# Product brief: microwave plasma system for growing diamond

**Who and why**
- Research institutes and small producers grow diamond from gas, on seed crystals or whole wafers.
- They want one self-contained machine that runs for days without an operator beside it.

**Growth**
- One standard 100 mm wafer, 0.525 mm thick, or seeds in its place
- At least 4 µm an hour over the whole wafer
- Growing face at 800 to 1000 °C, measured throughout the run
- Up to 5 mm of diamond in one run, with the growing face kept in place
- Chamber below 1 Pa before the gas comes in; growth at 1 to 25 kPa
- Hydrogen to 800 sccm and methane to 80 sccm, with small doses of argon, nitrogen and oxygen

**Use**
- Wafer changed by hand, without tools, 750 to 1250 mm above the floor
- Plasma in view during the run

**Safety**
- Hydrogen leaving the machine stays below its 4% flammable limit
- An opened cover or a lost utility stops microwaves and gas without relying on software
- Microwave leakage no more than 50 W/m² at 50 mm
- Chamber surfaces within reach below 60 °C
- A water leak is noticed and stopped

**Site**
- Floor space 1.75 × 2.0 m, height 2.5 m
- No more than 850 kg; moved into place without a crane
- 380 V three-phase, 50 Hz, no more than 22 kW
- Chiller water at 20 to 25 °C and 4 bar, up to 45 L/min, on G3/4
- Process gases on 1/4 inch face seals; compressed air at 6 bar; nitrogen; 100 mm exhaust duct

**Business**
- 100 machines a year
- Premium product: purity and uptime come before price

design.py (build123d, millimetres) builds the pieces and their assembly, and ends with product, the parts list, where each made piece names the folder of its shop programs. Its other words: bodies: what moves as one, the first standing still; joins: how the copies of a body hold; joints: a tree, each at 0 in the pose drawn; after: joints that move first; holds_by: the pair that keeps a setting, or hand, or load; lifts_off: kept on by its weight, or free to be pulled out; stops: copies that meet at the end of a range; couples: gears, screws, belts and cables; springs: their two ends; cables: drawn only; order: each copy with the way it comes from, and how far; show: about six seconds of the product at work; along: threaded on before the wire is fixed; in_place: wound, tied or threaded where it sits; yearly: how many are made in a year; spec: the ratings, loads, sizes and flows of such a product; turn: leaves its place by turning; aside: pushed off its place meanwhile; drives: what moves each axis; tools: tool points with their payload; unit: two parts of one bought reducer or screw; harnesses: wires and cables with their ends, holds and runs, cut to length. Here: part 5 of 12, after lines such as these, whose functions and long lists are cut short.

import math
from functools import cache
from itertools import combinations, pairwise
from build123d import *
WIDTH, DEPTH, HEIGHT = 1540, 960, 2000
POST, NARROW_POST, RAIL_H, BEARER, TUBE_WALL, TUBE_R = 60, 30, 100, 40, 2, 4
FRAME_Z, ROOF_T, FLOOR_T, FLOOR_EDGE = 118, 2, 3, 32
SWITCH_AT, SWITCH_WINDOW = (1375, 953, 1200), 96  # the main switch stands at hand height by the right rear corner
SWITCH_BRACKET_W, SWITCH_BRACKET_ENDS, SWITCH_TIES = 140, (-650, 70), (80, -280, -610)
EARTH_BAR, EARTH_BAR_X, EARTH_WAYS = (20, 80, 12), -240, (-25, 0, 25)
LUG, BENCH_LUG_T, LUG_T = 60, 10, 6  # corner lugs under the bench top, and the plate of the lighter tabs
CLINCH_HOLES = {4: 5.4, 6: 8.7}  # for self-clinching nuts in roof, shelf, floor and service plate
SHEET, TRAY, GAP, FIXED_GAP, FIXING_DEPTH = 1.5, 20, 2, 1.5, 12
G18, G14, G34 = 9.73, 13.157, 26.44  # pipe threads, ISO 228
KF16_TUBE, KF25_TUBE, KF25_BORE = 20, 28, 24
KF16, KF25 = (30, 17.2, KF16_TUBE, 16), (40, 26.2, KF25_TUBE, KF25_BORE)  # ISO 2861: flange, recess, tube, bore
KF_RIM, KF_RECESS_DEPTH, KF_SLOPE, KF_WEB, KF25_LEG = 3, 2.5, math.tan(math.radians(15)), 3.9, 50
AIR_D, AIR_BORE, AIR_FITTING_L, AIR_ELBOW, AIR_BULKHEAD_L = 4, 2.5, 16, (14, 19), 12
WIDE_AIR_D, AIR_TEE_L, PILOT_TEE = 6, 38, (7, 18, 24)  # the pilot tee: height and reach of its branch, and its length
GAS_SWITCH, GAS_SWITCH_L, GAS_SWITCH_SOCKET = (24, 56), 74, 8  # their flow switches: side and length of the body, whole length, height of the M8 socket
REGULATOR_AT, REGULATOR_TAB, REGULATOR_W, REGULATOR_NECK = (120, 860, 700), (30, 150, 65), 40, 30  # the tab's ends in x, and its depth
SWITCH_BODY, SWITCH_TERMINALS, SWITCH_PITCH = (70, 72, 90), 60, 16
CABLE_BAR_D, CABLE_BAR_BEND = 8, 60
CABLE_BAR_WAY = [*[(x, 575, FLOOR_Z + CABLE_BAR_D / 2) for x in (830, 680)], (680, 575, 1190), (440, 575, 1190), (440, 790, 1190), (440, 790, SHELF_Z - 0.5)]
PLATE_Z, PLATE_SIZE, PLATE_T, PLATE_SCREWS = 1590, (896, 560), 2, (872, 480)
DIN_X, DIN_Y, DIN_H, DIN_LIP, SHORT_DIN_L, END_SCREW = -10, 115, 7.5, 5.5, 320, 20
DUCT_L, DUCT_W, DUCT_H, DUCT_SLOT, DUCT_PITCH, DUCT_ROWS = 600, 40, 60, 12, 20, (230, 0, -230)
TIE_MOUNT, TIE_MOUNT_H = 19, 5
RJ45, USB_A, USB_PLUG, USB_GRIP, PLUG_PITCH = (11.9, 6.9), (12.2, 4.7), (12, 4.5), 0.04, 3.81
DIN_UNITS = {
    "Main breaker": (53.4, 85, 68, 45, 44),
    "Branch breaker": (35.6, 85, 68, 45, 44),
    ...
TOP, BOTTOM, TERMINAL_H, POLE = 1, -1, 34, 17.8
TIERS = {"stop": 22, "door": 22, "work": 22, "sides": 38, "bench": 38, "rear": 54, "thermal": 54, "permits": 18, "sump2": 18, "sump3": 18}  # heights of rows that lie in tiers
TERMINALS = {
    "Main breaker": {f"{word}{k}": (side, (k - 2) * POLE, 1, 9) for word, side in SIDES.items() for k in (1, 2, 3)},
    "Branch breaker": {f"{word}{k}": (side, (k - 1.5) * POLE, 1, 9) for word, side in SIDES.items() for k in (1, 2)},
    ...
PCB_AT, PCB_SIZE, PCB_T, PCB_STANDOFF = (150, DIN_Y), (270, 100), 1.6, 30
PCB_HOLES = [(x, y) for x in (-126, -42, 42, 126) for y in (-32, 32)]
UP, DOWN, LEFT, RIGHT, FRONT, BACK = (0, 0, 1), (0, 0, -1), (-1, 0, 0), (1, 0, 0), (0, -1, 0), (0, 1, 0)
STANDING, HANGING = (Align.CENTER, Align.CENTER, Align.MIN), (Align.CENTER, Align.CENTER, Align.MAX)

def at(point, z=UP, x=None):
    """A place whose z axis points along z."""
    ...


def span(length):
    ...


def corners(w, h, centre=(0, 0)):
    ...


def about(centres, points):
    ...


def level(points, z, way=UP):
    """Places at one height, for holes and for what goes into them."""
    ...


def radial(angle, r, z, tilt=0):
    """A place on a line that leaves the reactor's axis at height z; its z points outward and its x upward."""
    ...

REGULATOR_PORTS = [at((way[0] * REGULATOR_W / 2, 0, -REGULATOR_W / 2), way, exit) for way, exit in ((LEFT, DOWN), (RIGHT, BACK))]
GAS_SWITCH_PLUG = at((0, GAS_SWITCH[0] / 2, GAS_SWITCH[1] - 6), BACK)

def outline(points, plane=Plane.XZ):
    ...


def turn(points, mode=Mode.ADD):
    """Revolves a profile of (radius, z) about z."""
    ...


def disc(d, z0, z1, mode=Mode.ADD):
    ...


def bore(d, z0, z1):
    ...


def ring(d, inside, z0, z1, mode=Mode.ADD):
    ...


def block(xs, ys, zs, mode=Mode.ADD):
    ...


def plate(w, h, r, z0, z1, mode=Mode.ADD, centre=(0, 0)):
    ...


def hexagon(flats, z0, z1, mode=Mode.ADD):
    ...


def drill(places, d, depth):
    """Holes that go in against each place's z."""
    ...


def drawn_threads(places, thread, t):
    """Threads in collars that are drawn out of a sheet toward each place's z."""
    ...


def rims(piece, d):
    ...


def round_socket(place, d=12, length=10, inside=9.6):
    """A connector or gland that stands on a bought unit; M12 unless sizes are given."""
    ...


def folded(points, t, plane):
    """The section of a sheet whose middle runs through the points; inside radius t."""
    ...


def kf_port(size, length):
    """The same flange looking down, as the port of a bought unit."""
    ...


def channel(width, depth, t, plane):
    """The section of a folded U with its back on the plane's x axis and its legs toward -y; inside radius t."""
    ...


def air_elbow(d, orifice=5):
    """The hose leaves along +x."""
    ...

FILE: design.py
def make_air_tee():
    """The pilots' hose leaves along +x; the window's flow switch is screwed in along z."""
    with BuildPart() as tee:
        add(air_elbow(AIR_D))
        hexagon(14, AIR_ELBOW[0] + 6, AIR_TEE_L)
        bore(5, 0, AIR_TEE_L)
        bore(G18, AIR_TEE_L - 8, AIR_TEE_L)
    return tee.part


def gas_flow_switch(thread, thread_l, d):
    """The gas comes in through the thread under z = 0, and leaves along z into a hose of that diameter; the M8 socket looks toward +y."""
    side, length = GAS_SWITCH
    with BuildPart() as switch:
        disc(thread, -thread_l, 0)
        hexagon(17, 0, 6)
        plate(side, side, 3, 6, 6 + length)
        disc(d + 6, 6, GAS_SWITCH_L)
        round_socket(GAS_SWITCH_PLUG, 8, GAS_SWITCH_SOCKET, 6)
        bore(min(d, 5), -thread_l, GAS_SWITCH_L)
        bore(d, GAS_SWITCH_L - 16, GAS_SWITCH_L)
    return switch.part


def air_bulkhead(d, thread=12, flats=14):
    """The plate's inner face lies on z = 0, and the nut goes on from +z."""
    with BuildPart() as union:
        hexagon(flats, -5, 0)
        disc(thread - 3, -AIR_BULKHEAD_L, 18)
        disc(thread, 0, 15)
        bore(d, -AIR_BULKHEAD_L, 18)
    return union.part


def make_regulator_tab():
    """Its origin lies on the regulator's axis; its rear edge is welded to the post."""
    left, right, depth = REGULATOR_TAB
    rear = DEPTH - POST - REGULATOR_AT[1]
    with BuildPart() as tab:
        block((left - REGULATOR_AT[0], right - REGULATOR_AT[0]), (rear - depth, rear), (0, LUG_T))
        fillet(tab.edges().filter_by(Axis.Z).group_by(Axis.Y)[0], 8)
        bore(REGULATOR_NECK + 0.5, 0, LUG_T)
    return tab.part


def make_air_regulator():
    """It hangs by its neck; the gauge looks toward +y."""
    w = REGULATOR_W
    with BuildPart() as regulator:
        plate(w, w, 4, -w, 0)
        turn([(0, 0), (REGULATOR_NECK / 2, 0), (REGULATOR_NECK / 2, 14), (14, 14), (13, 46), (0, 46)])  # neck and knob
        turn([(0, -w), (17, -w), (17, -100), (12, -110), (4, -110), (4, -122), (0, -122)])  # bowl and drain
        with Locations(at((0, w / 2, -w / 2 - 2), BACK)):
            Cylinder(18, 16, align=STANDING)
        block(span(22), (-w / 2 - 24, -w / 2), (-32, -8))  # pressure switch
        round_socket(at((-11, -w / 2 - 12, -w / 2), LEFT), 8, 8, 6)  # M8
        drill(REGULATOR_PORTS, G18, 10)
        drill(REGULATOR_PORTS[:1], 5, w)
    return regulator.part


# Mains entry

def cable_gland(thread, flats, cable):
    """The wall lies under z = 0; the seal is drawn tight on the cable."""
    with BuildPart() as gland:
        disc(thread, -10, 0)
        hexagon(flats, 0, 4)
        disc(flats - 1, 4, 12 + 0.6 * thread)
        fillet(gland.edges().sort_by(Axis.Z)[-1], thread / 5)
        bore(cable, -10, 2 * thread)
    return gland.part


def make_switch_bracket():
    """Welded along the rear post, it shuts the rear panel's window from behind; its origin lies on the switch's axis."""
    t, half, (low, high) = FLOOR_T, SWITCH_BRACKET_W / 2, SWITCH_BRACKET_ENDS
    way = [(half, -TRAY), (half, -t / 2), (-half, -t / 2), (-half, -POST / 2), (SWITCH_AT[0] - WIDTH + POST, -POST / 2)]
    with BuildPart() as bracket:
        extrude(folded(way, t, Plane.XZ.offset(-low)), high - low, dir=BACK)
        bore(22.5, -t, 0)
    return bracket.part


def make_main_switch_plate():
    with BuildPart() as front_plate:
        plate(66, 66, 5, 0, 6)
        disc(22, -16, 0)
        bore(8.1, -16, 6)
    return front_plate.part


def make_main_switch_handle():
    with BuildPart() as handle:
        disc(8, -16, 6.1)
        disc(54, 6.1, 12)
        plate(12, 54, 4, 12, 26)
        drill([at((6, 18, 19), RIGHT)], 8, 12)  # for a padlock
    return handle.part


def make_main_switch_contacts():
    """Four poles one above the other; the mains comes in at -x and leaves at +x."""
    w, h, depth = SWITCH_BODY
    with BuildPart() as contacts:
        plate(w, h, 4, -depth, -10)
        bore(22, -16, -10)
        drill([at((way[0] * w / 2, (k - 1.5) * SWITCH_PITCH, -SWITCH_TERMINALS), way) for way in (LEFT, RIGHT) for k in range(4)], 8, 12)
    return contacts.part


def make_network_socket():
    with BuildPart() as socket:
        disc(30, 0, 5)
        disc(22, -36, 0)
        for zs in ((-8, 5), (-36, -23)):
            block(*map(span, RJ45), zs, Mode.SUBTRACT)
    return socket.part


def make_earth_bar():
    """Stainless, welded to the frame before this is coated, and masked."""
    w, length, t = EARTH_BAR
    with BuildPart() as bar:
        block(span(w), span(length), (0, t))
        drill(level([(0, y) for y in EARTH_WAYS], t), 6, t)  # M6
    return bar.part


def make_cable_bar():
    """The magnetron's cables are tied along it from the floor to the shelf; its foot is welded along the floor."""
    with BuildPart() as bar:
        with BuildLine() as path:
            FilletPolyline(*cable_bar_way(), radius=CABLE_BAR_BEND)
        with BuildSketch(Plane.YZ):
            Circle(CABLE_BAR_D / 2)
        sweep(path=path.wire())
    return bar.part


def cable_bar_way():
    return [Vector(point) - Vector(CABLE_BAR_WAY[0]) for point in CABLE_BAR_WAY]


# Electrical plate

def make_electrical_plate():
    """Its back lies on z = 0 and the units stand toward -z."""
    with BuildPart() as sheet:
        extrude(channel(PLATE_SIZE[1], TRAY, PLATE_T, Plane.YZ), PLATE_SIZE[0] / 2, both=True)
        drill(level(corners(*PLATE_SCREWS), 0), 8, PLATE_T)
        drawn_threads(level([(-x, y) for x, y in RAIL_SCREWS + DUCT_SCREWS + SERVO_DRIVE_SCREWS], 0), 4, PLATE_T)
        drawn_threads(level([(-x, y) for x, y in about([PCB_AT], PCB_HOLES)], 0), 3, PLATE_T)
    return sheet.part


def fixings(length):
    """The screws of a rail or duct."""
    return [(k * (length / 2 - END_SCREW), 0) for k in (-1, 0, 1)]


def din_rail(length):
    half = [(12.5, 1), (12.5, DIN_H), (17.5, DIN_H), (17.5, DIN_H - 1), (13.5, DIN_H - 1), (13.5, 0)]
    with BuildPart() as top_hat:
        extrude(outline(half + [(-y, z) for y, z in half[::-1]], Plane.YZ), length / 2, both=True)
        drill(level(fixings(length), 1), 4.5, 1)
    return top_hat.part


def wiring_duct(length, junctions=()):
    """At the junctions the fingers are broken out of the wall at +y."""
    y, z = DUCT_W / 2, DUCT_H
    half = [(y, 0), (y, z - 6), (y - 1.6, z - 6), (y - 1.6, z - 4), (y - 1.1, z - 4), (y - 1.1, z - 1.5), (y - 2.6, z - 1.5), (y - 2.6, z - 7), (y - 2, z - 8), (y - 2, 2)]
    with BuildPart() as duct:
        extrude(outline(half + [(-y, z) for y, z in half[::-1]], Plane.YZ), length / 2, both=True)
        with Locations((0, 0, 6)), GridLocations(DUCT_PITCH, 0, length // DUCT_PITCH, 1):
            Box(DUCT_SLOT, DUCT_W, DUCT_H, align=STANDING, mode=Mode.SUBTRACT)
        for x in junctions:
            block((x - DUCT_W / 2 - 4, x + DUCT_W / 2 + 4), (0, y), (2, z), Mode.SUBTRACT)
        drill(level(fixings(length), 2), 4.5, 2)
    return duct.part


def duct_cover(length):
    """Its lips snap under the hooks of the duct's fingers."""
    y, z = DUCT_W / 2, DUCT_H
    half = [(y, z), (y, z - 5.8), (y - 1.1, z - 5.8), (y - 1.5, z - 4.1), (y - 1, z - 4.1), (y - 1, z - 1.5)]
    with BuildPart() as cover:
        extrude(outline(half + [(-y, z) for y, z in half[::-1]], Plane.YZ), length / 2, both=True)
    return cover.part


def make_interlock_board():
    with BuildPart() as board:
        plate(*PCB_SIZE, 2, 0, PCB_T)
        drill(level(PCB_HOLES, PCB_T), 3.2, PCB_T)
    return board.part


def make_board_standoff():
    with BuildPart() as standoff:
        hexagon(5.5, 0, PCB_STANDOFF)
        disc(3, -6, 0)
        bore(3, PCB_STANDOFF - 8, PCB_STANDOFF)
    return standoff.part


def make_tie_mount():
    """The cable runs along x, and the tie passes under the bridge."""
    with BuildPart() as mount:
        plate(TIE_MOUNT, TIE_MOUNT, 2, 0, 2)
        block(span(9), span(8), (2, TIE_MOUNT_H))
        block(span(5), span(8), (2, 3.6), Mode.SUBTRACT)
    return mount.part


def din_unit(name):
    """Its lips take the flanges of a 35 x 7.5 rail that runs along x."""
    w, h, depth, nose, shoulder = DIN_UNITS[name]
    with BuildPart() as unit:
        block(span(w), span(h), (0, DIN_LIP + shoulder))
        block(span(w), span(nose), (0, DIN_LIP + depth))
        block(span(w), span(32), (0, DIN_LIP), Mode.SUBTRACT)
        block(span(w), span(35.2), (DIN_LIP - 1.2, DIN_LIP), Mode.SUBTRACT)
        for port, (side, x, ways, pitch) in TERMINALS[name].items():
            with Locations(at((x, side * h / 2, TIERS.get(port, TERMINAL_H)), (0, side, 0))):
                if pitch:
                    with GridLocations(pitch, 0, ways, 1):
                        Box(pitch - 1, pitch - 1, 8, align=HANGING, mode=Mode.SUBTRACT)
                else:
                    Box(*RJ45, 13, align=HANGING, mode=Mode.SUBTRACT)
            if pitch and port not in TIERS:  # the clamping screws
                drill(level([(x + (k - (ways - 1) / 2) * pitch, side * (h / 2 - 4)) for k in range(ways)], DIN_LIP + shoulder), 0.7 * pitch, 2)
    return unit.part


# Standard parts

CAP_HEADS = {3: (5.5, 2.5), 4: (7, 3), 5: (8.5, 4), 6: (10, 5), 8: (13, 6)}  # ISO 4762: head, key
BUTTON_HEADS = {3: (5.7, 1.65, 2), 4: (7.6, 2.2, 2.5), 5: (9.5, 2.75, 3), 6: (10.5, 3.3, 4)}  # ISO 7380: head, height, key
NUTS = {4: (7, 3.2), 6: (10, 5.2), 8: (13, 6.8)}  # ISO 4032: across flats, height
LOCK_NUTS = {4: (6.6, 5), 8: (12.2, 9.2)}  # ISO 10511 and 7040: collar, height over all
CLINCH_NUTS = {4: (7.9, 2), 6: (11, 4)}  # diameter, height


@cache
def cap_screw(d, length):
    head, key = CAP_HEADS[d]
    with BuildPart() as screw:
        disc(head, 0, d)
        chamfer(screw.edges().sort_by(Axis.Z)[-1], d / 10)
        disc(d, -length, 0)
        hexagon(key, 0.45 * d, d, Mode.SUBTRACT)
    return screw.part


@cache
def button_screw(d, length):
    head, high, key = BUTTON_HEADS[d]
    with BuildPart() as screw:
        turn([(0, -length), (d / 2, -length), (d / 2, 0), (head / 2, 0), (head / 2, 0.15 * high), (0.4 * head, 0.65 * high), (0.22 * head, high), (0, high)])
        hexagon(key, 0.4 * high, high, Mode.SUBTRACT)
    return screw.part


@cache
def sunk_screw(d, length):
    with BuildPart() as screw:
        turn([(0, -length), (d / 2, -length), (d / 2, -0.62 * d), (1.12 * d, 0), (0, 0)])
        hexagon(BUTTON_HEADS[d][2], -0.44 * d, 0, Mode.SUBTRACT)
    return screw.part


@cache
def set_screw(d, length):
    with BuildPart() as screw:
        disc(d, -length, 0)
        hexagon(d / 2, -0.45 * d, 0, Mode.SUBTRACT)
    return screw.part


@cache
def hex_nut(d, flats=None, high=None):
    flats, high = (flats, high) if flats else NUTS[d]
    with BuildPart() as nut:
        hexagon(flats, 0, high)
        bore(d, 0, high)
    return nut.part


def lock_nut(d):
    collar, high = LOCK_NUTS[d]
    with BuildPart() as nut:
        add(hex_nut(d))
        ring(collar, d, 0, high)
        chamfer(rims(nut, collar).sort_by(Axis.Z)[-1], d / 8)
    return nut.part


def clinch_nut(d):
    body, high = CLINCH_NUTS[d]
    with BuildPart() as nut:
        ring(body, d, 0, high)
        ring(CLINCH_HOLES[d], d, -0.9, 0)
    return nut.part


def make_magnet():
    with BuildPart() as magnet:
        disc(10, 0, 5)
    return magnet.part


@cache
def o_ring(inside, cord):
    with BuildPart() as seal:
        Torus((inside + cord) / 2, cord / 2)
    return seal.part


# Units as sold, at their catalogue sizes

EMERGENCY_STOP_D = 22  # threaded body in the hole
EMERGENCY_STOP_COLLAR = 29.5  # collar diameter
EMERGENCY_STOP_COLLAR_H = 11  # collar height
EMERGENCY_STOP_HEAD = 40  # mushroom head diameter
EMERGENCY_STOP_HEAD_H = 19  # head height
EMERGENCY_STOP_RISE = 39  # head's top above the panel, without a key
EMERGENCY_STOP_TRAVEL = 5  # travel to the latch
EMERGENCY_STOP_MAX_PANEL = 5  # thickest panel
EMERGENCY_STOP_NUT_H = 6  # fixing ring height
EMERGENCY_STOP_DEEP = 47  # depth behind the panel's front, without solder tabs
EMERGENCY_STOP_BLOCK_W = 10  # width of one contact block
EMERGENCY_STOP_BLOCK_L = 38  # length of the contact blocks
EMERGENCY_STOP_BLOCKS = 2  # contact blocks side by side
EMERGENCY_STOP_SCREW = 5.5  # head of a terminal screw, turned from behind


def make_emergency_stop_body():
    with BuildPart() as body:
        Cylinder(EMERGENCY_STOP_COLLAR / 2, EMERGENCY_STOP_COLLAR_H, align=STANDING)
        fillet(body.edges().group_by(Axis.Z)[-1], 1.2)
        Cylinder(EMERGENCY_STOP_D / 2, EMERGENCY_STOP_MAX_PANEL + EMERGENCY_STOP_NUT_H + 2, rotation=(180, 0, 0), align=STANDING)
        with Locations((0, 0, EMERGENCY_STOP_COLLAR_H)):
            Cylinder(0.41 * EMERGENCY_STOP_D + 0.15, 2 * EMERGENCY_STOP_TRAVEL + 2, mode=Mode.SUBTRACT)  # the head's stem slides here
    return body.part


def make_emergency_stop_head():
    with BuildPart() as head:
        with Locations((0, 0, EMERGENCY_STOP_RISE - EMERGENCY_STOP_HEAD_H / 2)):
            Cylinder(EMERGENCY_STOP_HEAD / 2, EMERGENCY_STOP_HEAD_H)
        fillet(head.edges().group_by(Axis.Z)[-1], 0.5 * EMERGENCY_STOP_HEAD_H)
        fillet(head.edges().group_by(Axis.Z)[0], 1.5)
        with Locations((0, 0, EMERGENCY_STOP_COLLAR_H - 0.8)):
            Cylinder(0.41 * EMERGENCY_STOP_D, EMERGENCY_STOP_RISE - EMERGENCY_STOP_COLLAR_H - 2, align=STANDING)
        with BuildSketch(Plane.XY.offset(EMERGENCY_STOP_RISE)):  # arrows that show the way to turn
            for a in (0, 120, 240):
                SlotArc(CenterArc((0, 0), 0.19 * EMERGENCY_STOP_HEAD, a, 60), 0.035 * EMERGENCY_STOP_HEAD)
                with Locations(Location((0.19 * EMERGENCY_STOP_HEAD * math.cos(math.radians(a)), 0.19 * EMERGENCY_STOP_HEAD * math.sin(math.radians(a)), 0), (0, 0, a + 30))):
                    RegularPolygon(0.07 * EMERGENCY_STOP_HEAD, 3)
        extrude(amount=-0.7, mode=Mode.SUBTRACT)
    return head.part


def make_emergency_stop_contacts():
    top = -EMERGENCY_STOP_MAX_PANEL - EMERGENCY_STOP_NUT_H - 2
    with BuildPart() as contacts:
        with Locations((0, 0, top - 3)):
            Box(EMERGENCY_STOP_COLLAR, EMERGENCY_STOP_COLLAR, 6)  # coupling on the body's end
        fillet(contacts.edges().filter_by(Axis.Z), 2)
        with Locations((0, 0, (top - 6 - EMERGENCY_STOP_DEEP) / 2)):
            with GridLocations(EMERGENCY_STOP_BLOCK_W, 0, EMERGENCY_STOP_BLOCKS, 1):
                Box(EMERGENCY_STOP_BLOCK_W - 0.3, EMERGENCY_STOP_BLOCK_L, EMERGENCY_STOP_DEEP + top - 6)
        with GridLocations(EMERGENCY_STOP_BLOCK_W, EMERGENCY_STOP_BLOCK_L, EMERGENCY_STOP_BLOCKS, 2):
            with Locations((0, 0, 8 - EMERGENCY_STOP_DEEP)):
                Box(4.5, 12, 4.5, mode=Mode.SUBTRACT)  # the wire goes in at the block's end
        with GridLocations(EMERGENCY_STOP_BLOCK_W, EMERGENCY_STOP_BLOCK_L - 10, EMERGENCY_STOP_BLOCKS, 2):
            with Locations((0, 0, -EMERGENCY_STOP_DEEP)):
                Cylinder(EMERGENCY_STOP_SCREW / 2 + 0.5, 6, mode=Mode.SUBTRACT)
            with Locations((0, 0, 2.2 - EMERGENCY_STOP_DEEP)):
                Cylinder(EMERGENCY_STOP_SCREW / 2, 2.4)  # terminal screw, sunk
            with Locations((0, 0, 1 - EMERGENCY_STOP_DEEP)):
                Box(EMERGENCY_STOP_SCREW, 1, 1.6, mode=Mode.SUBTRACT)
    return contacts.part


SELECTOR_SWITCH_REACH = 14  # handle's length from the axis to its pointer end
SELECTOR_SWITCH_BEZEL = 30  # bezel diameter
SELECTOR_SWITCH_RIM = 9  # bezel height above the panel
SELECTOR_SWITCH_FACE = 23  # diameter of the turning part in the bezel
SELECTOR_SWITCH_TALL = 25  # highest point above the panel
SELECTOR_SWITCH_DRAWN = 45
SELECTOR_SWITCH_PANEL = 1.5
SELECTOR_SWITCH_BLOCKS = 1  # contact blocks: one in the middle, or two left and right of it
SELECTOR_SWITCH_DEPTH = 45  # depth behind the panel's front, without wires


def make_selector_switch_head():
    with BuildPart() as head:
        with Locations((0, 0, SELECTOR_SWITCH_RIM / 2)):
            Cylinder(SELECTOR_SWITCH_BEZEL / 2, SELECTOR_SWITCH_RIM)
        chamfer(head.edges().group_by(Axis.Z)[-1], 1.5)
        with Locations((0, 0, -8)):
            Cylinder(11, 16)  # M22 barrel through the panel
        with Locations((0, 11.5, -0.4 * SELECTOR_SWITCH_PANEL)):
            Box(3, 2.4, 0.8 * SELECTOR_SWITCH_PANEL)  # lug that sits in the hole's notch
        with Locations((0, 0, SELECTOR_SWITCH_RIM / 2 + 1)):
            Cylinder(SELECTOR_SWITCH_FACE / 2 + 0.15, SELECTOR_SWITCH_RIM - 2, mode=Mode.SUBTRACT)  # pocket for the turning part
        with Locations((0, 0, -9)):
            Cylinder(8, 14, mode=Mode.SUBTRACT)
    return head.part


def make_ring_nut():
    with BuildPart() as nut:
        with Locations((0, 0, -2.5)):
            Cylinder(14.3, 5)
            Cylinder(11, 5, mode=Mode.SUBTRACT)
            with PolarLocations(14.6, 12):
                Cylinder(1.2, 5, mode=Mode.SUBTRACT)  # grips for the ring spanner
    return nut.part

def make_selector_switch_handle():
    with BuildPart() as handle:
        with Locations((0, 0, SELECTOR_SWITCH_RIM / 2 + 1.25)):
            Cylinder(SELECTOR_SWITCH_FACE / 2, SELECTOR_SWITCH_RIM - 1.5)
        with BuildSketch(Plane.XY.offset(SELECTOR_SWITCH_RIM + 0.3)):
            with Locations((0, (SELECTOR_SWITCH_REACH - 13) / 2)):
                RectangleRounded(8, SELECTOR_SWITCH_REACH + 13, 3.5)
        extrude(amount=SELECTOR_SWITCH_TALL - SELECTOR_SWITCH_RIM - 0.3, taper=3)
        fillet(handle.edges().group_by(Axis.Z)[-1], 0.8)
        with Locations((0, SELECTOR_SWITCH_REACH / 2 + 1, SELECTOR_SWITCH_TALL)):
            Box(1.6, SELECTOR_SWITCH_REACH - 5, 1, mode=Mode.SUBTRACT)  # white pointer line
    return handle.part.rotate(Axis.Z, SELECTOR_SWITCH_DRAWN)


def make_selector_switch_contacts():
    deep = SELECTOR_SWITCH_DEPTH - 20
    with BuildPart() as block:
        with Locations((0, 0, -16)):
            Box(30, 34, 8)  # carrier, clamped on the barrel
        with Locations((0, 0, -14)):
            Cylinder(11, 4, mode=Mode.SUBTRACT)
        with Locations((0, 0, -20 - deep / 2)):
            with GridLocations(20, 1, SELECTOR_SWITCH_BLOCKS, 1):  # three places, 10 apart; of two blocks the middle stays free
                Box(9.8, 40, deep)
        with Locations((0, 0, -SELECTOR_SWITCH_DEPTH)):
            with GridLocations(20, 30, SELECTOR_SWITCH_BLOCKS, 2):
                Cylinder(3.3, 8, mode=Mode.SUBTRACT)
        with Locations((0, 0, -SELECTOR_SWITCH_DEPTH + 3)):
            with GridLocations(20, 30, SELECTOR_SWITCH_BLOCKS, 2):
                Cylinder(2.9, 2)  # terminal screws
                with Locations((0, 0, -1)):
                    Box(5, 0.8, 1.2, mode=Mode.SUBTRACT)
        with Locations((0, 0, -SELECTOR_SWITCH_DEPTH + 8)):
            with GridLocations(20, 40, SELECTOR_SWITCH_BLOCKS, 2):
                Box(5, 8, 4, mode=Mode.SUBTRACT)  # wire entries
    return block.part


FAN_S = 120  # side of the square frame
FAN_T = 25  # depth of the frame
FAN_P = 105  # pitch of the four screw holes
FAN_HOLE = 4.3  # screw hole
FAN_FL = 4  # thickness of each of the two flanges
FAN_BORE = 115.6  # air duct's inner diameter
FAN_HUB = 42  # rotor hub's diameter
FAN_BLADES = 7  # blades
FAN_ARMS = 4  # struts that hold the motor
FAN_ARM = 3.4  # depth of the struts
FAN_WIRE = 1.5  # lead's outer diameter
GUARD_WIRE, GUARD_RINGS = 1.6, range(16, 59, 7)  # the finger guard's wire, and the radii of its rings


def make_fan_frame():
    with BuildPart() as frame:
        with BuildSketch(Plane.XY, Plane.XY.offset(FAN_T - FAN_FL)):
            RectangleRounded(FAN_S, FAN_S, (FAN_S - FAN_P) * 0.42)
        extrude(amount=FAN_FL)
        with Locations((0, 0, FAN_T / 2)):
            Cylinder(FAN_S / 2 - 0.2, FAN_T)
            Cylinder(FAN_BORE / 2, FAN_T, mode=Mode.SUBTRACT)
        with Locations((0, 0, FAN_ARM / 2)):
            Cylinder(FAN_HUB / 2, FAN_ARM)  # motor's base, with the circuit board inside
        reach = (FAN_BORE + 1 - FAN_HUB) / 2 + 1
        for k in range(FAN_ARMS):
            with Locations(Location((0, 0, 0), (0, 0, 360 / FAN_ARMS * k - 90)) * Location((FAN_HUB / 2 - 1 + reach / 2, 0, FAN_ARM / 2))):
                Box(reach, 2 * FAN_WIRE + 1.4, FAN_ARM)
        with Locations(*[(x, y, FAN_T / 2) for x in (-FAN_P / 2, FAN_P / 2) for y in (-FAN_P / 2, FAN_P / 2)]):
            Cylinder(FAN_HOLE / 2, FAN_T, mode=Mode.SUBTRACT)
        with Locations((0, -FAN_HUB / 2 + 1 - FAN_S / 2, FAN_WIRE / 2)):
            Box(2 * FAN_WIRE + 0.1, FAN_S, FAN_WIRE + 0.1, mode=Mode.SUBTRACT)  # the leads' channel, out through the flange
    return frame.part


def make_fan_guard():
    with BuildPart() as guard:
        Cylinder(GUARD_RINGS[0] - 1, GUARD_WIRE, align=STANDING)  # the centre plate
        with Locations(*[radial(a, GUARD_RINGS[0] - 2, GUARD_WIRE / 2) * Rot(0, 0, 180) for a in range(45, 360, 90)]):
            Cylinder(GUARD_WIRE / 2 - 0.1, FAN_P / math.sqrt(2) - GUARD_RINGS[0] - 1, align=STANDING)
        with Locations(*corners(FAN_P, FAN_P)):
            Cylinder(4, GUARD_WIRE, align=STANDING)
        drill(level(corners(FAN_P, FAN_P), GUARD_WIRE), 4.5, GUARD_WIRE)
        with BuildSketch(Plane.XZ):
            with Locations(*[(r, GUARD_WIRE + 0.3) for r in GUARD_RINGS]):
                Circle(GUARD_WIRE / 2)
        revolve(axis=Axis.Z)
    return guard.part


def make_fan_rotor():
    low, high = FAN_ARM + 0.4, FAN_T - 0.5
    tall, tip = high - low - 0.8, FAN_BORE / 2 - 0.012 * FAN_S - 0.1
    with BuildPart() as blade:
        for r, lean in ((FAN_HUB / 2 - 0.6, 48), (tip + 2, 28)):
            c, s = math.cos(math.radians(lean)), math.sin(math.radians(lean))
            half = tall / s / 2 * 0.94
            with BuildSketch(Plane((r, 0, (low + high) / 2), (0, c, s), (1, 0, 0))):
                with BuildLine():
                    ThreePointArc((-half, 0), (0, half * 0.14 + 0.5 + FAN_S / 150), (half, 0))
                    ThreePointArc((half, 0), (0, half * 0.14), (-half, 0))
                make_face()
        loft()
        with Locations((0, 0, (low + high) / 2)):
            Cylinder(tip, high - low, mode=Mode.INTERSECT)
    with BuildPart() as rotor:
        with Locations((0, 0, (low + high) / 2)):
            Cylinder(FAN_HUB / 2, high - low)
        fillet(rotor.edges().group_by(Axis.Z)[-1], FAN_HUB * 0.04)
        for k in range(FAN_BLADES):
            add(blade.part.rotate(Axis.Z, 360 / FAN_BLADES * k))
    return rotor.part


KF_VIEWPORT_VIEW = 20  # clear view
KF_VIEWPORT_GLASS = 3  # glass thickness
KF_VIEWPORT_H = 18.6  # height


def make_kf_viewport_flange():
    with BuildPart() as flange:
        add(kf_port((*KF25[:3], KF_VIEWPORT_VIEW), KF_VIEWPORT_H))
        with Locations((0, 0, KF_VIEWPORT_H - 1.5 - KF_VIEWPORT_GLASS)):
            Cylinder(KF_VIEWPORT_VIEW / 2 + 1.5, KF_VIEWPORT_GLASS, align=STANDING, mode=Mode.SUBTRACT)
    return flange.part


def make_kf_viewport_glass():
    with BuildPart() as glass:
        with Locations((0, 0, KF_VIEWPORT_H - 1.5 - KF_VIEWPORT_GLASS)):
            Cylinder(KF_VIEWPORT_VIEW / 2 + 1.5, KF_VIEWPORT_GLASS, align=STANDING)
    return glass.part


CF_VIEWPORT_OD = 33.8  # flange's outside diameter
CF_VIEWPORT_TH = 7.5  # flange's thickness at the rim
CF_VIEWPORT_REC = 21.4  # recess for the centering ring or gasket
CF_VIEWPORT_RD = 1.25  # depth of the recess
CF_VIEWPORT_N = 6  # bolt holes
CF_VIEWPORT_HOLE = 4.4  # bolt hole
CF_VIEWPORT_PCD = 27  # bolt circle
CF_VIEWPORT_KNIFE = 18.3  # knife edge's circle
CF_VIEWPORT_TUBE = 19  # tube, outside
CF_VIEWPORT_VIEW = 12  # clear view
CF_VIEWPORT_GLASS = 2  # glass thickness
CF_VIEWPORT_H = 10.5  # height


def cf_port(long, bore):  # a flange with its face on z = 0 and its tube up to long
    r, recess, tube = CF_VIEWPORT_OD / 2, CF_VIEWPORT_REC / 2, CF_VIEWPORT_TUBE / 2
    with BuildPart() as port:
        with BuildSketch(Plane.XZ):
            Polygon((bore / 2, CF_VIEWPORT_RD), (recess, CF_VIEWPORT_RD), (recess, 0), (r, 0), (r, CF_VIEWPORT_TH), (tube, CF_VIEWPORT_TH), (tube, long), (bore / 2, long),
                    align=None)
            Polygon((CF_VIEWPORT_KNIFE / 2, 0.65), (CF_VIEWPORT_KNIFE / 2 + 1.5, CF_VIEWPORT_RD + 0.1), (CF_VIEWPORT_KNIFE / 2 - 0.3, CF_VIEWPORT_RD + 0.1), align=None)
        revolve(axis=Axis.Z)
        with PolarLocations(CF_VIEWPORT_PCD / 2, CF_VIEWPORT_N, 180 / CF_VIEWPORT_N):
            Cylinder(CF_VIEWPORT_HOLE / 2, 3 * CF_VIEWPORT_TH, mode=Mode.SUBTRACT)
    return port.part


def make_cf_viewport_flange():
    with BuildPart() as flange:
        add(cf_port(CF_VIEWPORT_H, CF_VIEWPORT_VIEW))
        with Locations((0, 0, CF_VIEWPORT_H - 1.5 - CF_VIEWPORT_GLASS)):
            Cylinder(CF_VIEWPORT_VIEW / 2 + 1.5, CF_VIEWPORT_GLASS, align=STANDING, mode=Mode.SUBTRACT)
    return flange.part


def make_cf_viewport_glass():
    with BuildPart() as glass:
        with Locations((0, 0, CF_VIEWPORT_H - 1.5 - CF_VIEWPORT_GLASS)):
            Cylinder(CF_VIEWPORT_VIEW / 2 + 1.5, CF_VIEWPORT_GLASS, align=STANDING)
    return glass.part


CF_GASKET_OD = 21.2  # outside
CF_GASKET_BORE = 16.2  # bore
CF_GASKET_T = 2.1  # thickness
CF_GASKET_KNIFE = 18.3  # circle of the bite


def make_cf_gasket_gasket():
    with BuildPart() as gasket:
        with BuildSketch(Plane.XZ) as section:
            with Locations(((CF_GASKET_OD + CF_GASKET_BORE) / 4, 0)):
                Rectangle((CF_GASKET_OD - CF_GASKET_BORE) / 2, CF_GASKET_T)
            chamfer(section.vertices().group_by(Axis.X)[-1], 0.2)
            for s in (-1, 1):  # the bite of the 20 degree knife edges
                Polygon((CF_GASKET_KNIFE / 2, s * 0.63), (CF_GASKET_KNIFE / 2 + 1.6, s * 1.2), (CF_GASKET_KNIFE / 2 - 0.3, s * 1.2), align=None, mode=Mode.SUBTRACT)
        revolve(axis=Axis.Z)
    return gasket.part


KF_RING_H, KF_LIP_PLAY, KF_SEAL_W, KF16_SEAL, KF25_SEAL = 8, 0.2, 5.6, 18, 28  # ISO 2861


def centring_ring(size, seal):
    _, recess, _, inside = size
    with BuildPart() as carrier:
        ring(recess - KF_LIP_PLAY, inside, *span(KF_RING_H))
        ring(seal, inside, *span(KF_WEB))
    return carrier.part


def centring_seal(inside):
    """The 5 mm cord as the flanges squeeze it to the web, by 22%."""
    with BuildPart() as cord:
        with BuildSketch(Plane.XZ):
            with Locations(((inside + KF_SEAL_W) / 2, 0)):
                RectangleRounded(KF_SEAL_W, KF_WEB, 0.4 * KF_WEB)
        revolve(axis=Axis.Z)
    return cord.part


VACUUM_FITTING_WAYS = [0, -90]  # turns about y from the port at -z


def make_vacuum_fitting_fitting():
    with BuildPart() as fitting:
        Sphere(KF25_TUBE / 2)
        for turn in VACUUM_FITTING_WAYS:
            add(kf_port(KF25, KF25_LEG).moved(Rot(0, turn, 0) * Pos(0, 0, -KF25_LEG)))
        Sphere(KF25_BORE / 2, mode=Mode.SUBTRACT)
        with Locations(*[Rot(0, turn, 0) for turn in VACUUM_FITTING_WAYS]):
            Cylinder(KF25_BORE / 2, KF25_TUBE / 2 + 1, align=HANGING, mode=Mode.SUBTRACT)
    return fitting.part


VACUUM_ANGLE_VALVE_BODY = 43  # body diameter
VACUUM_ANGLE_VALVE_H = 167  # overall height


def make_isolation_valve():
    low, top = KF25_LEG - KF25_TUBE / 2 - 3, KF25_LEG + KF25_TUBE / 2 + 8
    with BuildPart() as body:
        add(kf_port(KF25, low + 1))
        add(kf_port(KF25, KF25_LEG).moved(Location((KF25_LEG, 0, KF25_LEG), (0, -90, 0))))
        with Locations((0, 0, low)):
            Cylinder(VACUUM_ANGLE_VALVE_BODY / 2, top - low, align=STANDING)
        with Locations((0, 0, low + 3)):
            Cylinder(VACUUM_ANGLE_VALVE_BODY / 2 - 2.5, top - low - 6, align=STANDING, mode=Mode.SUBTRACT)
        with Locations((0, 0, low - 1)):
            Cylinder(KF25_BORE / 2, 5, align=STANDING, mode=Mode.SUBTRACT)  # seat
        with Locations(Location((0, 0, KF25_LEG), (0, 90, 0))):
            Cylinder(KF25_BORE / 2, VACUUM_ANGLE_VALVE_BODY / 2 + 1, align=STANDING, mode=Mode.SUBTRACT)
        with Locations((0, 0, top)):
            Box(VACUUM_ANGLE_VALVE_BODY, VACUUM_ANGLE_VALVE_BODY, 8, align=STANDING)  # bonnet
            Cylinder(VACUUM_ANGLE_VALVE_BODY / 2 - 1, VACUUM_ANGLE_VALVE_H - top - 6, align=STANDING)
            Cylinder(5, VACUUM_ANGLE_VALVE_H - top, align=STANDING)  # air port
        with Locations((0, 0, VACUUM_ANGLE_VALVE_H - 3)):
            Cylinder(2.5, 6, mode=Mode.SUBTRACT)
    return body.part


VACUUM_HOSE_L = 250  # length, face to face
VACUUM_HOSE_CREST = 32  # outside of the corrugations
VACUUM_HOSE_PITCH = 7


def make_vacuum_hose_hose():
    end = KF_RIM + 14
    count = int((VACUUM_HOSE_L - 2 * end) / VACUUM_HOSE_PITCH)
    step = (VACUUM_HOSE_L - 2 * end) / count
    wave = [(VACUUM_HOSE_CREST / 2 if k % 2 else KF25_BORE / 2 + 0.4, end + k * step / 2) for k in range(2 * count + 1)]
    with BuildPart() as hose:
        add(kf_port(KF25, end + 0.5))
        add(kf_port(KF25, end + 0.5).moved(Location((0, 0, VACUUM_HOSE_L), (180, 0, 0))))
        with BuildSketch(Plane.XZ):
            Polygon(*wave, *[(r - 0.4, z) for r, z in wave[::-1]], align=None)
        revolve(axis=Axis.Z)
    return hose.part


CAPACITANCE_GAUGE_NECK = 30  # face to the head
CAPACITANCE_GAUGE_W = 55  # head's width or diameter
CAPACITANCE_GAUGE_H = 115  # overall height
VACUUM_GAUGE_NECK, VACUUM_GAUGE_W, VACUUM_GAUGE_H = 28, 33, 85  # the Pirani gauge


def gauge(neck, wide, corner, high):
    """Its KF16 port lies on z = 0."""
    with BuildPart() as unit:
        add(kf_port(KF16, neck))
        disc(KF16_TUBE, neck - 2, neck)
        plate(wide, wide, corner, neck, high - 6)
        with Locations((0, 0, high - 6)):
            Box(min(31, wide - 6), 12.5, 6, align=STANDING)  # plug
            Box(min(31, wide - 6) - 6, 8, 12, mode=Mode.SUBTRACT)
    return unit.part


ROTARY_VANE_PUMP_L = 520  # length
ROTARY_VANE_PUMP_W = 175  # width
ROTARY_VANE_PUMP_H = 280  # floor to the inlet's face
ROTARY_VANE_PUMP_INLET = -187  # x of the inlet
ROTARY_VANE_PUMP_EXHAUST = -75  # x of the exhaust
ROTARY_VANE_PUMP_FX = 260  # feet, apart along x
ROTARY_VANE_PUMP_FY = 122  # feet, apart across
ROTARY_VANE_PUMP_FOOT = 9  # holes in the feet


def make_rotary_vane_pump():
    top = ROTARY_VANE_PUMP_H - 30
    with BuildPart() as pump:
        with Locations((-ROTARY_VANE_PUMP_L / 4, 0, 14)):
            Box(ROTARY_VANE_PUMP_L / 2, 0.6 * ROTARY_VANE_PUMP_W, top - 14, align=STANDING)  # oil box
        fillet(pump.edges().filter_by(Axis.X), 10)
        with Locations(Location((-ROTARY_VANE_PUMP_L / 2, 0, 0.45 * top), (0, 90, 0))):
            Cylinder(16, 6, mode=Mode.SUBTRACT)  # sight glass
        drill([BALLAST_PORT], G18, 10)
        Box(ROTARY_VANE_PUMP_FX + 30, ROTARY_VANE_PUMP_W, 14, align=STANDING)  # base
        with GridLocations(ROTARY_VANE_PUMP_FX, ROTARY_VANE_PUMP_FY, 2, 2):
            Cylinder(ROTARY_VANE_PUMP_FOOT / 2, 28, mode=Mode.SUBTRACT)
        for x in (ROTARY_VANE_PUMP_INLET, ROTARY_VANE_PUMP_EXHAUST):
            add(kf_port(KF25, 30).moved(Location((x, 0, ROTARY_VANE_PUMP_H), (180, 0, 0))))
        add(pump_motor())
    return pump.part


def pump_motor():
    d = 0.85 * ROTARY_VANE_PUMP_W
    with BuildPart() as motor:
        with Locations(Location((0, 0, 20 + d / 2), (0, 90, 0))):
            Cylinder(d / 2, ROTARY_VANE_PUMP_L / 2, align=STANDING)
        chamfer(motor.edges().group_by(Axis.X)[-1], 6)
        with Locations((0.2 * ROTARY_VANE_PUMP_L, 0, 12 + d)):
            Box(0.22 * ROTARY_VANE_PUMP_L, 0.55 * ROTARY_VANE_PUMP_W, 45, align=STANDING)  # terminal box and switch
        round_socket(PUMP_GLAND, 20, 20, 7.1)
    return motor.part


RUBBER_BUFFER_D = 25  # diameter
RUBBER_BUFFER_H = 20  # height over the plates, without studs
RUBBER_BUFFER_THREAD = 8  # thread, major diameter
RUBBER_BUFFER_STUD = 20  # stud below the lower plate
RUBBER_BUFFER_BUSH = 7  # depth of the tapped hole in the upper plate


def make_pump_buffer():
    """Rubber, bonded between a plate with a stud and a plate with a tapped bush."""
    with BuildPart() as buffer:
        disc(RUBBER_BUFFER_D, 0, RUBBER_BUFFER_H)
        disc(RUBBER_BUFFER_THREAD, -RUBBER_BUFFER_STUD, 0)
        bore(RUBBER_BUFFER_THREAD, RUBBER_BUFFER_H - RUBBER_BUFFER_BUSH, RUBBER_BUFFER_H)
    return buffer.part


LINEAR_BALL_BUSH_SHAFT = 20  # shaft diameter (h6, hardened)
LINEAR_BALL_BUSH_D = 32  # outer diameter
LINEAR_BALL_BUSH_L = 42  # length
LINEAR_BALL_BUSH_FLANGE = 54  # flange diameter
LINEAR_BALL_BUSH_FT = 8  # flange thickness
LINEAR_BALL_BUSH_PCD = 43  # flange holes' circle
LINEAR_BALL_BUSH_HOLE = 5.5  # flange hole
LINEAR_BALL_BUSH_HEAD = 9  # counterbore diameter
LINEAR_BALL_BUSH_SINK = 5.1  # counterbore depth


def make_linear_ball_bush_bush():
    low = (Align.CENTER, Align.CENTER, Align.MIN)
    with BuildPart() as bush:
        Cylinder(LINEAR_BALL_BUSH_D / 2, LINEAR_BALL_BUSH_L, align=low)
        chamfer(bush.edges().filter_by(GeomType.CIRCLE), LINEAR_BALL_BUSH_D * 0.02)
        Cylinder(LINEAR_BALL_BUSH_FLANGE / 2, LINEAR_BALL_BUSH_FT, align=low)
        with Locations(Plane.XY.rotated((180, 0, 0))):
            with PolarLocations(LINEAR_BALL_BUSH_PCD / 2, 4, 45):
                CounterBoreHole(LINEAR_BALL_BUSH_HOLE / 2, LINEAR_BALL_BUSH_HEAD / 2, LINEAR_BALL_BUSH_SINK, LINEAR_BALL_BUSH_FT)
        with Locations((0, 0, 0), (0, 0, LINEAR_BALL_BUSH_L - LINEAR_BALL_BUSH_D * 0.03)):  # the end seals lie a little inside the sleeve
            Cylinder(LINEAR_BALL_BUSH_D * 0.3 + LINEAR_BALL_BUSH_SHAFT * 0.2, LINEAR_BALL_BUSH_D * 0.03, align=low, mode=Mode.SUBTRACT)
        Cylinder(LINEAR_BALL_BUSH_SHAFT / 2 + 0.02, LINEAR_BALL_BUSH_L, align=low, mode=Mode.SUBTRACT)
    return bush.part.moved(Location((0, 0, -LINEAR_BALL_BUSH_FT)))  # the flange's seat comes to z = 0


STEPPER_SCREW_S = 42.3  # side of the square flange
STEPPER_SCREW_L = 48  # body length behind the flange's face
STEPPER_SCREW_P = 31  # pitch of the four screw holes
STEPPER_SCREW_HOLE = 3  # tapped screw hole's thread
STEPPER_SCREW_DEEP = 4.5  # depth of the screw hole
STEPPER_SCREW_PILOT = 22  # centring boss's diameter
STEPPER_SCREW_PH = 2  # centring boss's height
STEPPER_SCREW_D = 8  # screw's outer diameter
STEPPER_SCREW_SL = 200  # screw's length from the flange's face
STEPPER_SCREW_FRONT = 8  # front end cap's thickness
STEPPER_SCREW_REAR = 9  # rear end cap's thickness
STEPPER_SCREW_CH = 4.5  # chamfer of the four corners
STEPPER_SCREW_NUT = 22  # nut flange's diameter
STEPPER_SCREW_NT = 3.5  # nut flange's thickness
STEPPER_SCREW_NB = 10.2  # nut barrel's diameter
STEPPER_SCREW_NL = 15  # nut's whole length
STEPPER_SCREW_NP = 16  # circle of the nut's four screw holes
STEPPER_SCREW_NH = 3.5  # nut's screw hole


def make_stepper_motor():
    with BuildPart() as case:
        block(span(STEPPER_SCREW_S), span(STEPPER_SCREW_S), (-STEPPER_SCREW_L, 0))
        chamfer(case.edges().filter_by(Axis.Z), STEPPER_SCREW_CH)
        with Locations((0, 0, STEPPER_SCREW_PH / 2)):
            Cylinder(STEPPER_SCREW_PILOT / 2, STEPPER_SCREW_PH)
        with Locations((0, 0, STEPPER_SCREW_PH)):
            Hole(STEPPER_SCREW_D / 2 + 0.1, STEPPER_SCREW_PH + STEPPER_SCREW_FRONT - 1)
        with Locations(*[(x, y, 0) for x in (-STEPPER_SCREW_P / 2, STEPPER_SCREW_P / 2) for y in (-STEPPER_SCREW_P / 2, STEPPER_SCREW_P / 2)]):
            Hole(STEPPER_SCREW_HOLE / 2, STEPPER_SCREW_DEEP)
        with Locations(*[(x, y, -STEPPER_SCREW_L + 0.6) for x in (-STEPPER_SCREW_P / 2, STEPPER_SCREW_P / 2) for y in (-STEPPER_SCREW_P / 2, STEPPER_SCREW_P / 2)]):
            Cylinder((STEPPER_SCREW_S - STEPPER_SCREW_P) / 4, 1.2, mode=Mode.SUBTRACT)  # the case screws' heads lie in these
        with Locations((0, -STEPPER_SCREW_S / 2, STEPPER_SCREW_REAR * 0.6 - STEPPER_SCREW_L)):
            Box(16, 12, 5, mode=Mode.SUBTRACT)  # socket for the leads' plug
        with Locations(*[Location((2 * k - 5, -STEPPER_SCREW_S / 2 + 3.5, STEPPER_SCREW_REAR * 0.6 - STEPPER_SCREW_L), (90, 0, 0)) for k in range(6)]):
            Cylinder(0.3, 5.5)  # its six pins
    return case.part


def make_stepper_screw_screw():
    low = 1.2 - STEPPER_SCREW_FRONT
    with BuildPart() as screw:
        with Locations((0, 0, (STEPPER_SCREW_SL + low) / 2)):
            Cylinder(STEPPER_SCREW_D / 2, STEPPER_SCREW_SL - low)
        chamfer(screw.edges().group_by(Axis.Z)[-1], 0.8)
    return screw.part


def make_stepper_screw_nut():
    mid = (STEPPER_SCREW_SL + STEPPER_SCREW_PH) / 2
    with BuildPart() as nut:
        with Locations((0, 0, mid)):
            Cylinder(STEPPER_SCREW_NB / 2, STEPPER_SCREW_NL)
        with Locations((0, 0, mid + STEPPER_SCREW_NL / 2 - 1.5 - STEPPER_SCREW_NT / 2)):
            Cylinder(STEPPER_SCREW_NUT / 2, STEPPER_SCREW_NT)
            with PolarLocations(STEPPER_SCREW_NP / 2, 4):
                Cylinder(STEPPER_SCREW_NH / 2, STEPPER_SCREW_NT, mode=Mode.SUBTRACT)
        with Locations((0, 0, mid)):
            Cylinder(STEPPER_SCREW_D / 2 + 0.05, STEPPER_SCREW_NL, mode=Mode.SUBTRACT)
    return nut.part


BALL_SCREW_D0 = 16  # screw diameter
BALL_SCREW_LT = 600  # threaded length; cut to order, up to about 60 x D0
BALL_SCREW_ND = 28  # nut body diameter, g6
BALL_SCREW_NL = 50  # nut length
BALL_SCREW_FD = 48  # flange diameter
BALL_SCREW_FT = 10  # flange thickness
BALL_SCREW_FLAT = 40  # width over the flange's flats
BALL_SCREW_PCD = 38  # bolt circle
BALL_SCREW_HOLE = 5.5  # screw hole
BALL_SCREW_ANGLES = [0, 45, 135, 180, 225, 315]  # where the screw holes lie; the flats face along y
BALL_SCREW_OIL = 5  # oil hole in the flange's flat, M6 x 1
BALL_SCREW_NUTZ = 250.0
BALL_SCREW_J = 12  # journal for the fixed bearing, h6; its end is threaded for the lock nut
BALL_SCREW_JL = 41  # length of that journal and its thread
BALL_SCREW_JT = 12  # length of the thread
BALL_SCREW_JP = 1  # pitch of the thread
BALL_SCREW_B = 10  # drive end, h7, for a coupling or pulley
BALL_SCREW_BL = 15  # drive end length
BALL_SCREW_K = 10  # journal for the floating bearing, h6
BALL_SCREW_KL = 11  # its length
BALL_SCREW_KB = 8  # width of the floating bearing, from the shoulder to the circlip groove: 606, 608, 6000, 6002, 6004, 6205 or 6206 for K
BALL_SCREW_GD = 9.6  # circlip groove diameter
BALL_SCREW_GW = 1.1  # circlip groove width


def make_ball_screw_screw():
    low = (Align.CENTER, Align.CENTER, Align.MIN)
    with BuildPart() as screw:
        Cylinder(BALL_SCREW_D0 / 2, BALL_SCREW_LT, align=low)  # the ball thread, at its major diameter
        chamfer(screw.edges().filter_by(GeomType.CIRCLE), 0.05 * BALL_SCREW_D0)
        with Locations((0, 0, -BALL_SCREW_JL)):
            Cylinder(BALL_SCREW_J / 2, BALL_SCREW_JL, align=low)
        with Locations((0, 0, -BALL_SCREW_JL - BALL_SCREW_BL)):
            Cylinder(BALL_SCREW_B / 2, BALL_SCREW_BL, align=low)
        with Locations((0, 0, BALL_SCREW_LT)):
            Cylinder(BALL_SCREW_K / 2, BALL_SCREW_KL, align=low)
        ends = screw.edges().filter_by(GeomType.CIRCLE).sort_by(Axis.Z)
        chamfer([ends[0], ends[-1]], 0.5)
        with BuildSketch(Plane.XY.offset(BALL_SCREW_LT + BALL_SCREW_KB)):  # circlip groove
            Circle(BALL_SCREW_K / 2 + 1)
            Circle(BALL_SCREW_GD / 2, mode=Mode.SUBTRACT)
        extrude(amount=BALL_SCREW_GW, mode=Mode.SUBTRACT)
        with BuildSketch(Plane.XY.offset(BALL_SCREW_JT - BALL_SCREW_JL)):  # run-out of the lock nut's thread
            Circle(BALL_SCREW_J / 2 + 1)
            Circle(BALL_SCREW_J / 2 - 0.7 * BALL_SCREW_JP, mode=Mode.SUBTRACT)
        extrude(amount=1.5 * BALL_SCREW_JP, mode=Mode.SUBTRACT)
    return screw.part


def make_ball_screw_nut():
    low = (Align.CENTER, Align.CENTER, Align.MIN)
    with BuildPart() as nut:
        with Locations((0, 0, BALL_SCREW_NUTZ - BALL_SCREW_FT)):
            Cylinder(BALL_SCREW_FD / 2, BALL_SCREW_FT, align=low)
            Box(BALL_SCREW_FD, BALL_SCREW_FLAT, BALL_SCREW_FT, align=low, mode=Mode.INTERSECT)
        with Locations(*[(BALL_SCREW_PCD / 2 * math.cos(math.radians(a)), BALL_SCREW_PCD / 2 * math.sin(math.radians(a)), BALL_SCREW_NUTZ) for a in BALL_SCREW_ANGLES]):
            Hole(BALL_SCREW_HOLE / 2)
        with Locations((0, 0, BALL_SCREW_NUTZ)):
            Cylinder(BALL_SCREW_ND / 2, BALL_SCREW_NL - BALL_SCREW_FT, align=low)
        chamfer(nut.edges().filter_by(GeomType.CIRCLE).sort_by(Axis.Z)[-1], 0.8)
        with Locations((0, 0, BALL_SCREW_NUTZ)):
            Hole(BALL_SCREW_D0 / 2 + 0.2)
        with Locations((0, 0, BALL_SCREW_NUTZ - BALL_SCREW_FT), (0, 0, BALL_SCREW_NUTZ + BALL_SCREW_NL - BALL_SCREW_FT)):  # seats of the wipers
            Cylinder(BALL_SCREW_D0 / 2 + 0.25 * (BALL_SCREW_ND - BALL_SCREW_D0), 2, mode=Mode.SUBTRACT)
        with Locations(Location((0, -BALL_SCREW_FLAT / 2, BALL_SCREW_NUTZ - BALL_SCREW_FT / 2), (90, 0, 0))):
            Cylinder(BALL_SCREW_OIL / 2, BALL_SCREW_FLAT - BALL_SCREW_D0 - 2, mode=Mode.SUBTRACT)
    return nut.part


SCREW_SUPPORT_FIXED_BORE = 12  # journal
SCREW_SUPPORT_FIXED_W = 44  # width of the block, or of the flange's square
SCREW_SUPPORT_FIXED_H = 54  # height of the block, or the flange's diameter
SCREW_SUPPORT_FIXED_L = 27  # housing length
SCREW_SUPPORT_FIXED_PX = 44  # foot holes across, or bolt circle
SCREW_SUPPORT_FIXED_HOLE = 4.5  # screw hole
SCREW_SUPPORT_FIXED_PILOT = 36  # body diameter g6 of a flange; bearings' outside on a block
SCREW_SUPPORT_FIXED_SEAT = 17  # length of the pilot before the flange
SCREW_SUPPORT_FIXED_FT = 10  # flange thickness, or height of the block's ears
SCREW_SUPPORT_FIXED_INNER = 31  # length of inner rings and collars
SCREW_SUPPORT_FIXED_NUT = (19, 8)  # its lock nut: across flats, height


def make_screw_support_fixed_housing():
    top = (Align.CENTER, Align.CENTER, Align.MAX)
    with BuildPart() as housing:
        with Locations((0, 0, -2 - SCREW_SUPPORT_FIXED_SEAT)):
            Cylinder(SCREW_SUPPORT_FIXED_H / 2, SCREW_SUPPORT_FIXED_FT, align=top)
            Box(SCREW_SUPPORT_FIXED_W, SCREW_SUPPORT_FIXED_W, SCREW_SUPPORT_FIXED_FT, align=top, mode=Mode.INTERSECT)
            with PolarLocations(SCREW_SUPPORT_FIXED_PX / 2, 4, 45):
                Cylinder(SCREW_SUPPORT_FIXED_HOLE / 2, 3 * SCREW_SUPPORT_FIXED_FT, mode=Mode.SUBTRACT)
        with Locations((0, 0, -2)):
            Cylinder(SCREW_SUPPORT_FIXED_PILOT / 2, SCREW_SUPPORT_FIXED_SEAT, align=top)
        Cylinder(0.7 * SCREW_SUPPORT_FIXED_BORE + 1.55, 4 * SCREW_SUPPORT_FIXED_L, mode=Mode.SUBTRACT)
    return housing.part


def make_screw_support_fixed_inner():
    with BuildPart() as inner:
        Cylinder(0.7 * SCREW_SUPPORT_FIXED_BORE + 1.5, SCREW_SUPPORT_FIXED_INNER, align=HANGING)  # collars and inner rings
        Cylinder(SCREW_SUPPORT_FIXED_BORE / 2, 3 * SCREW_SUPPORT_FIXED_INNER, mode=Mode.SUBTRACT)
    return inner.part


EXTERNAL_CIRCLIP_T = 1  # ring thickness
EXTERNAL_CIRCLIP_LUG = 3.3  # height of the lugs, across the ring
EXTERNAL_CIRCLIP_B = 1.8  # ring's width opposite the gap
EXTERNAL_CIRCLIP_HOLE = 1.5  # plier holes
EXTERNAL_CIRCLIP_WIDE = 3.0  # width of a lug, along the ring
EXTERNAL_CIRCLIP_GROOVE = 9.6  # groove diameter
EXTERNAL_CIRCLIP_GAP = 2.4  # gap between the lugs, fitted


def make_external_circlip_ring():
    inner = EXTERNAL_CIRCLIP_GROOVE / 2  # it sits on the groove's floor
    across = EXTERNAL_CIRCLIP_GAP / 2 + EXTERNAL_CIRCLIP_WIDE / 2  # from the middle to a plier hole
    with BuildPart() as ring:
        with BuildSketch() as flat:
            with Locations((0, 0.2 * EXTERNAL_CIRCLIP_B)):
                Circle(inner + 0.8 * EXTERNAL_CIRCLIP_B)  # off centre: the ring thins towards its lugs
            with Locations((-across, -0.6 * inner), (across, -0.6 * inner)):
                Rectangle(EXTERNAL_CIRCLIP_WIDE, inner + EXTERNAL_CIRCLIP_LUG, align=(Align.CENTER, Align.MAX))
            Circle(inner + EXTERNAL_CIRCLIP_LUG, mode=Mode.INTERSECT)
            Circle(inner, mode=Mode.SUBTRACT)
            Rectangle(EXTERNAL_CIRCLIP_GAP, inner + 2 * EXTERNAL_CIRCLIP_LUG, align=(Align.CENTER, Align.MAX), mode=Mode.SUBTRACT)
            fillet(flat.vertices(), 0.15 * EXTERNAL_CIRCLIP_B)
            down = math.sqrt((inner + EXTERNAL_CIRCLIP_LUG - EXTERNAL_CIRCLIP_HOLE) ** 2 - across**2)
            with Locations((-across, -down), (across, -down)):
                Circle(EXTERNAL_CIRCLIP_HOLE / 2, mode=Mode.SUBTRACT)  # for the pliers
        extrude(amount=EXTERNAL_CIRCLIP_T)
    return ring.part


SERVO_MOTOR_SQ = 60  # flange square
SERVO_MOTOR_BOLTS = 70  # bolt circle, four holes at 45 degrees
SERVO_MOTOR_HOLE = 5.5  # clear hole
SERVO_MOTOR_N = 50  # spigot diameter h7
SERVO_MOTOR_T = 3  # spigot height
SERVO_MOTOR_LA = 7.5  # flange thickness
SERVO_MOTOR_D = 14  # shaft diameter h6
SERVO_MOTOR_E = 30  # shaft length from the flange's face
SERVO_MOTOR_F = 5  # key width
SERVO_MOTOR_TAP = 5  # centre thread
SERVO_MOTOR_LB = 136  # length behind the flange's face
SERVO_MOTOR_ENC = 56  # encoder cover, width
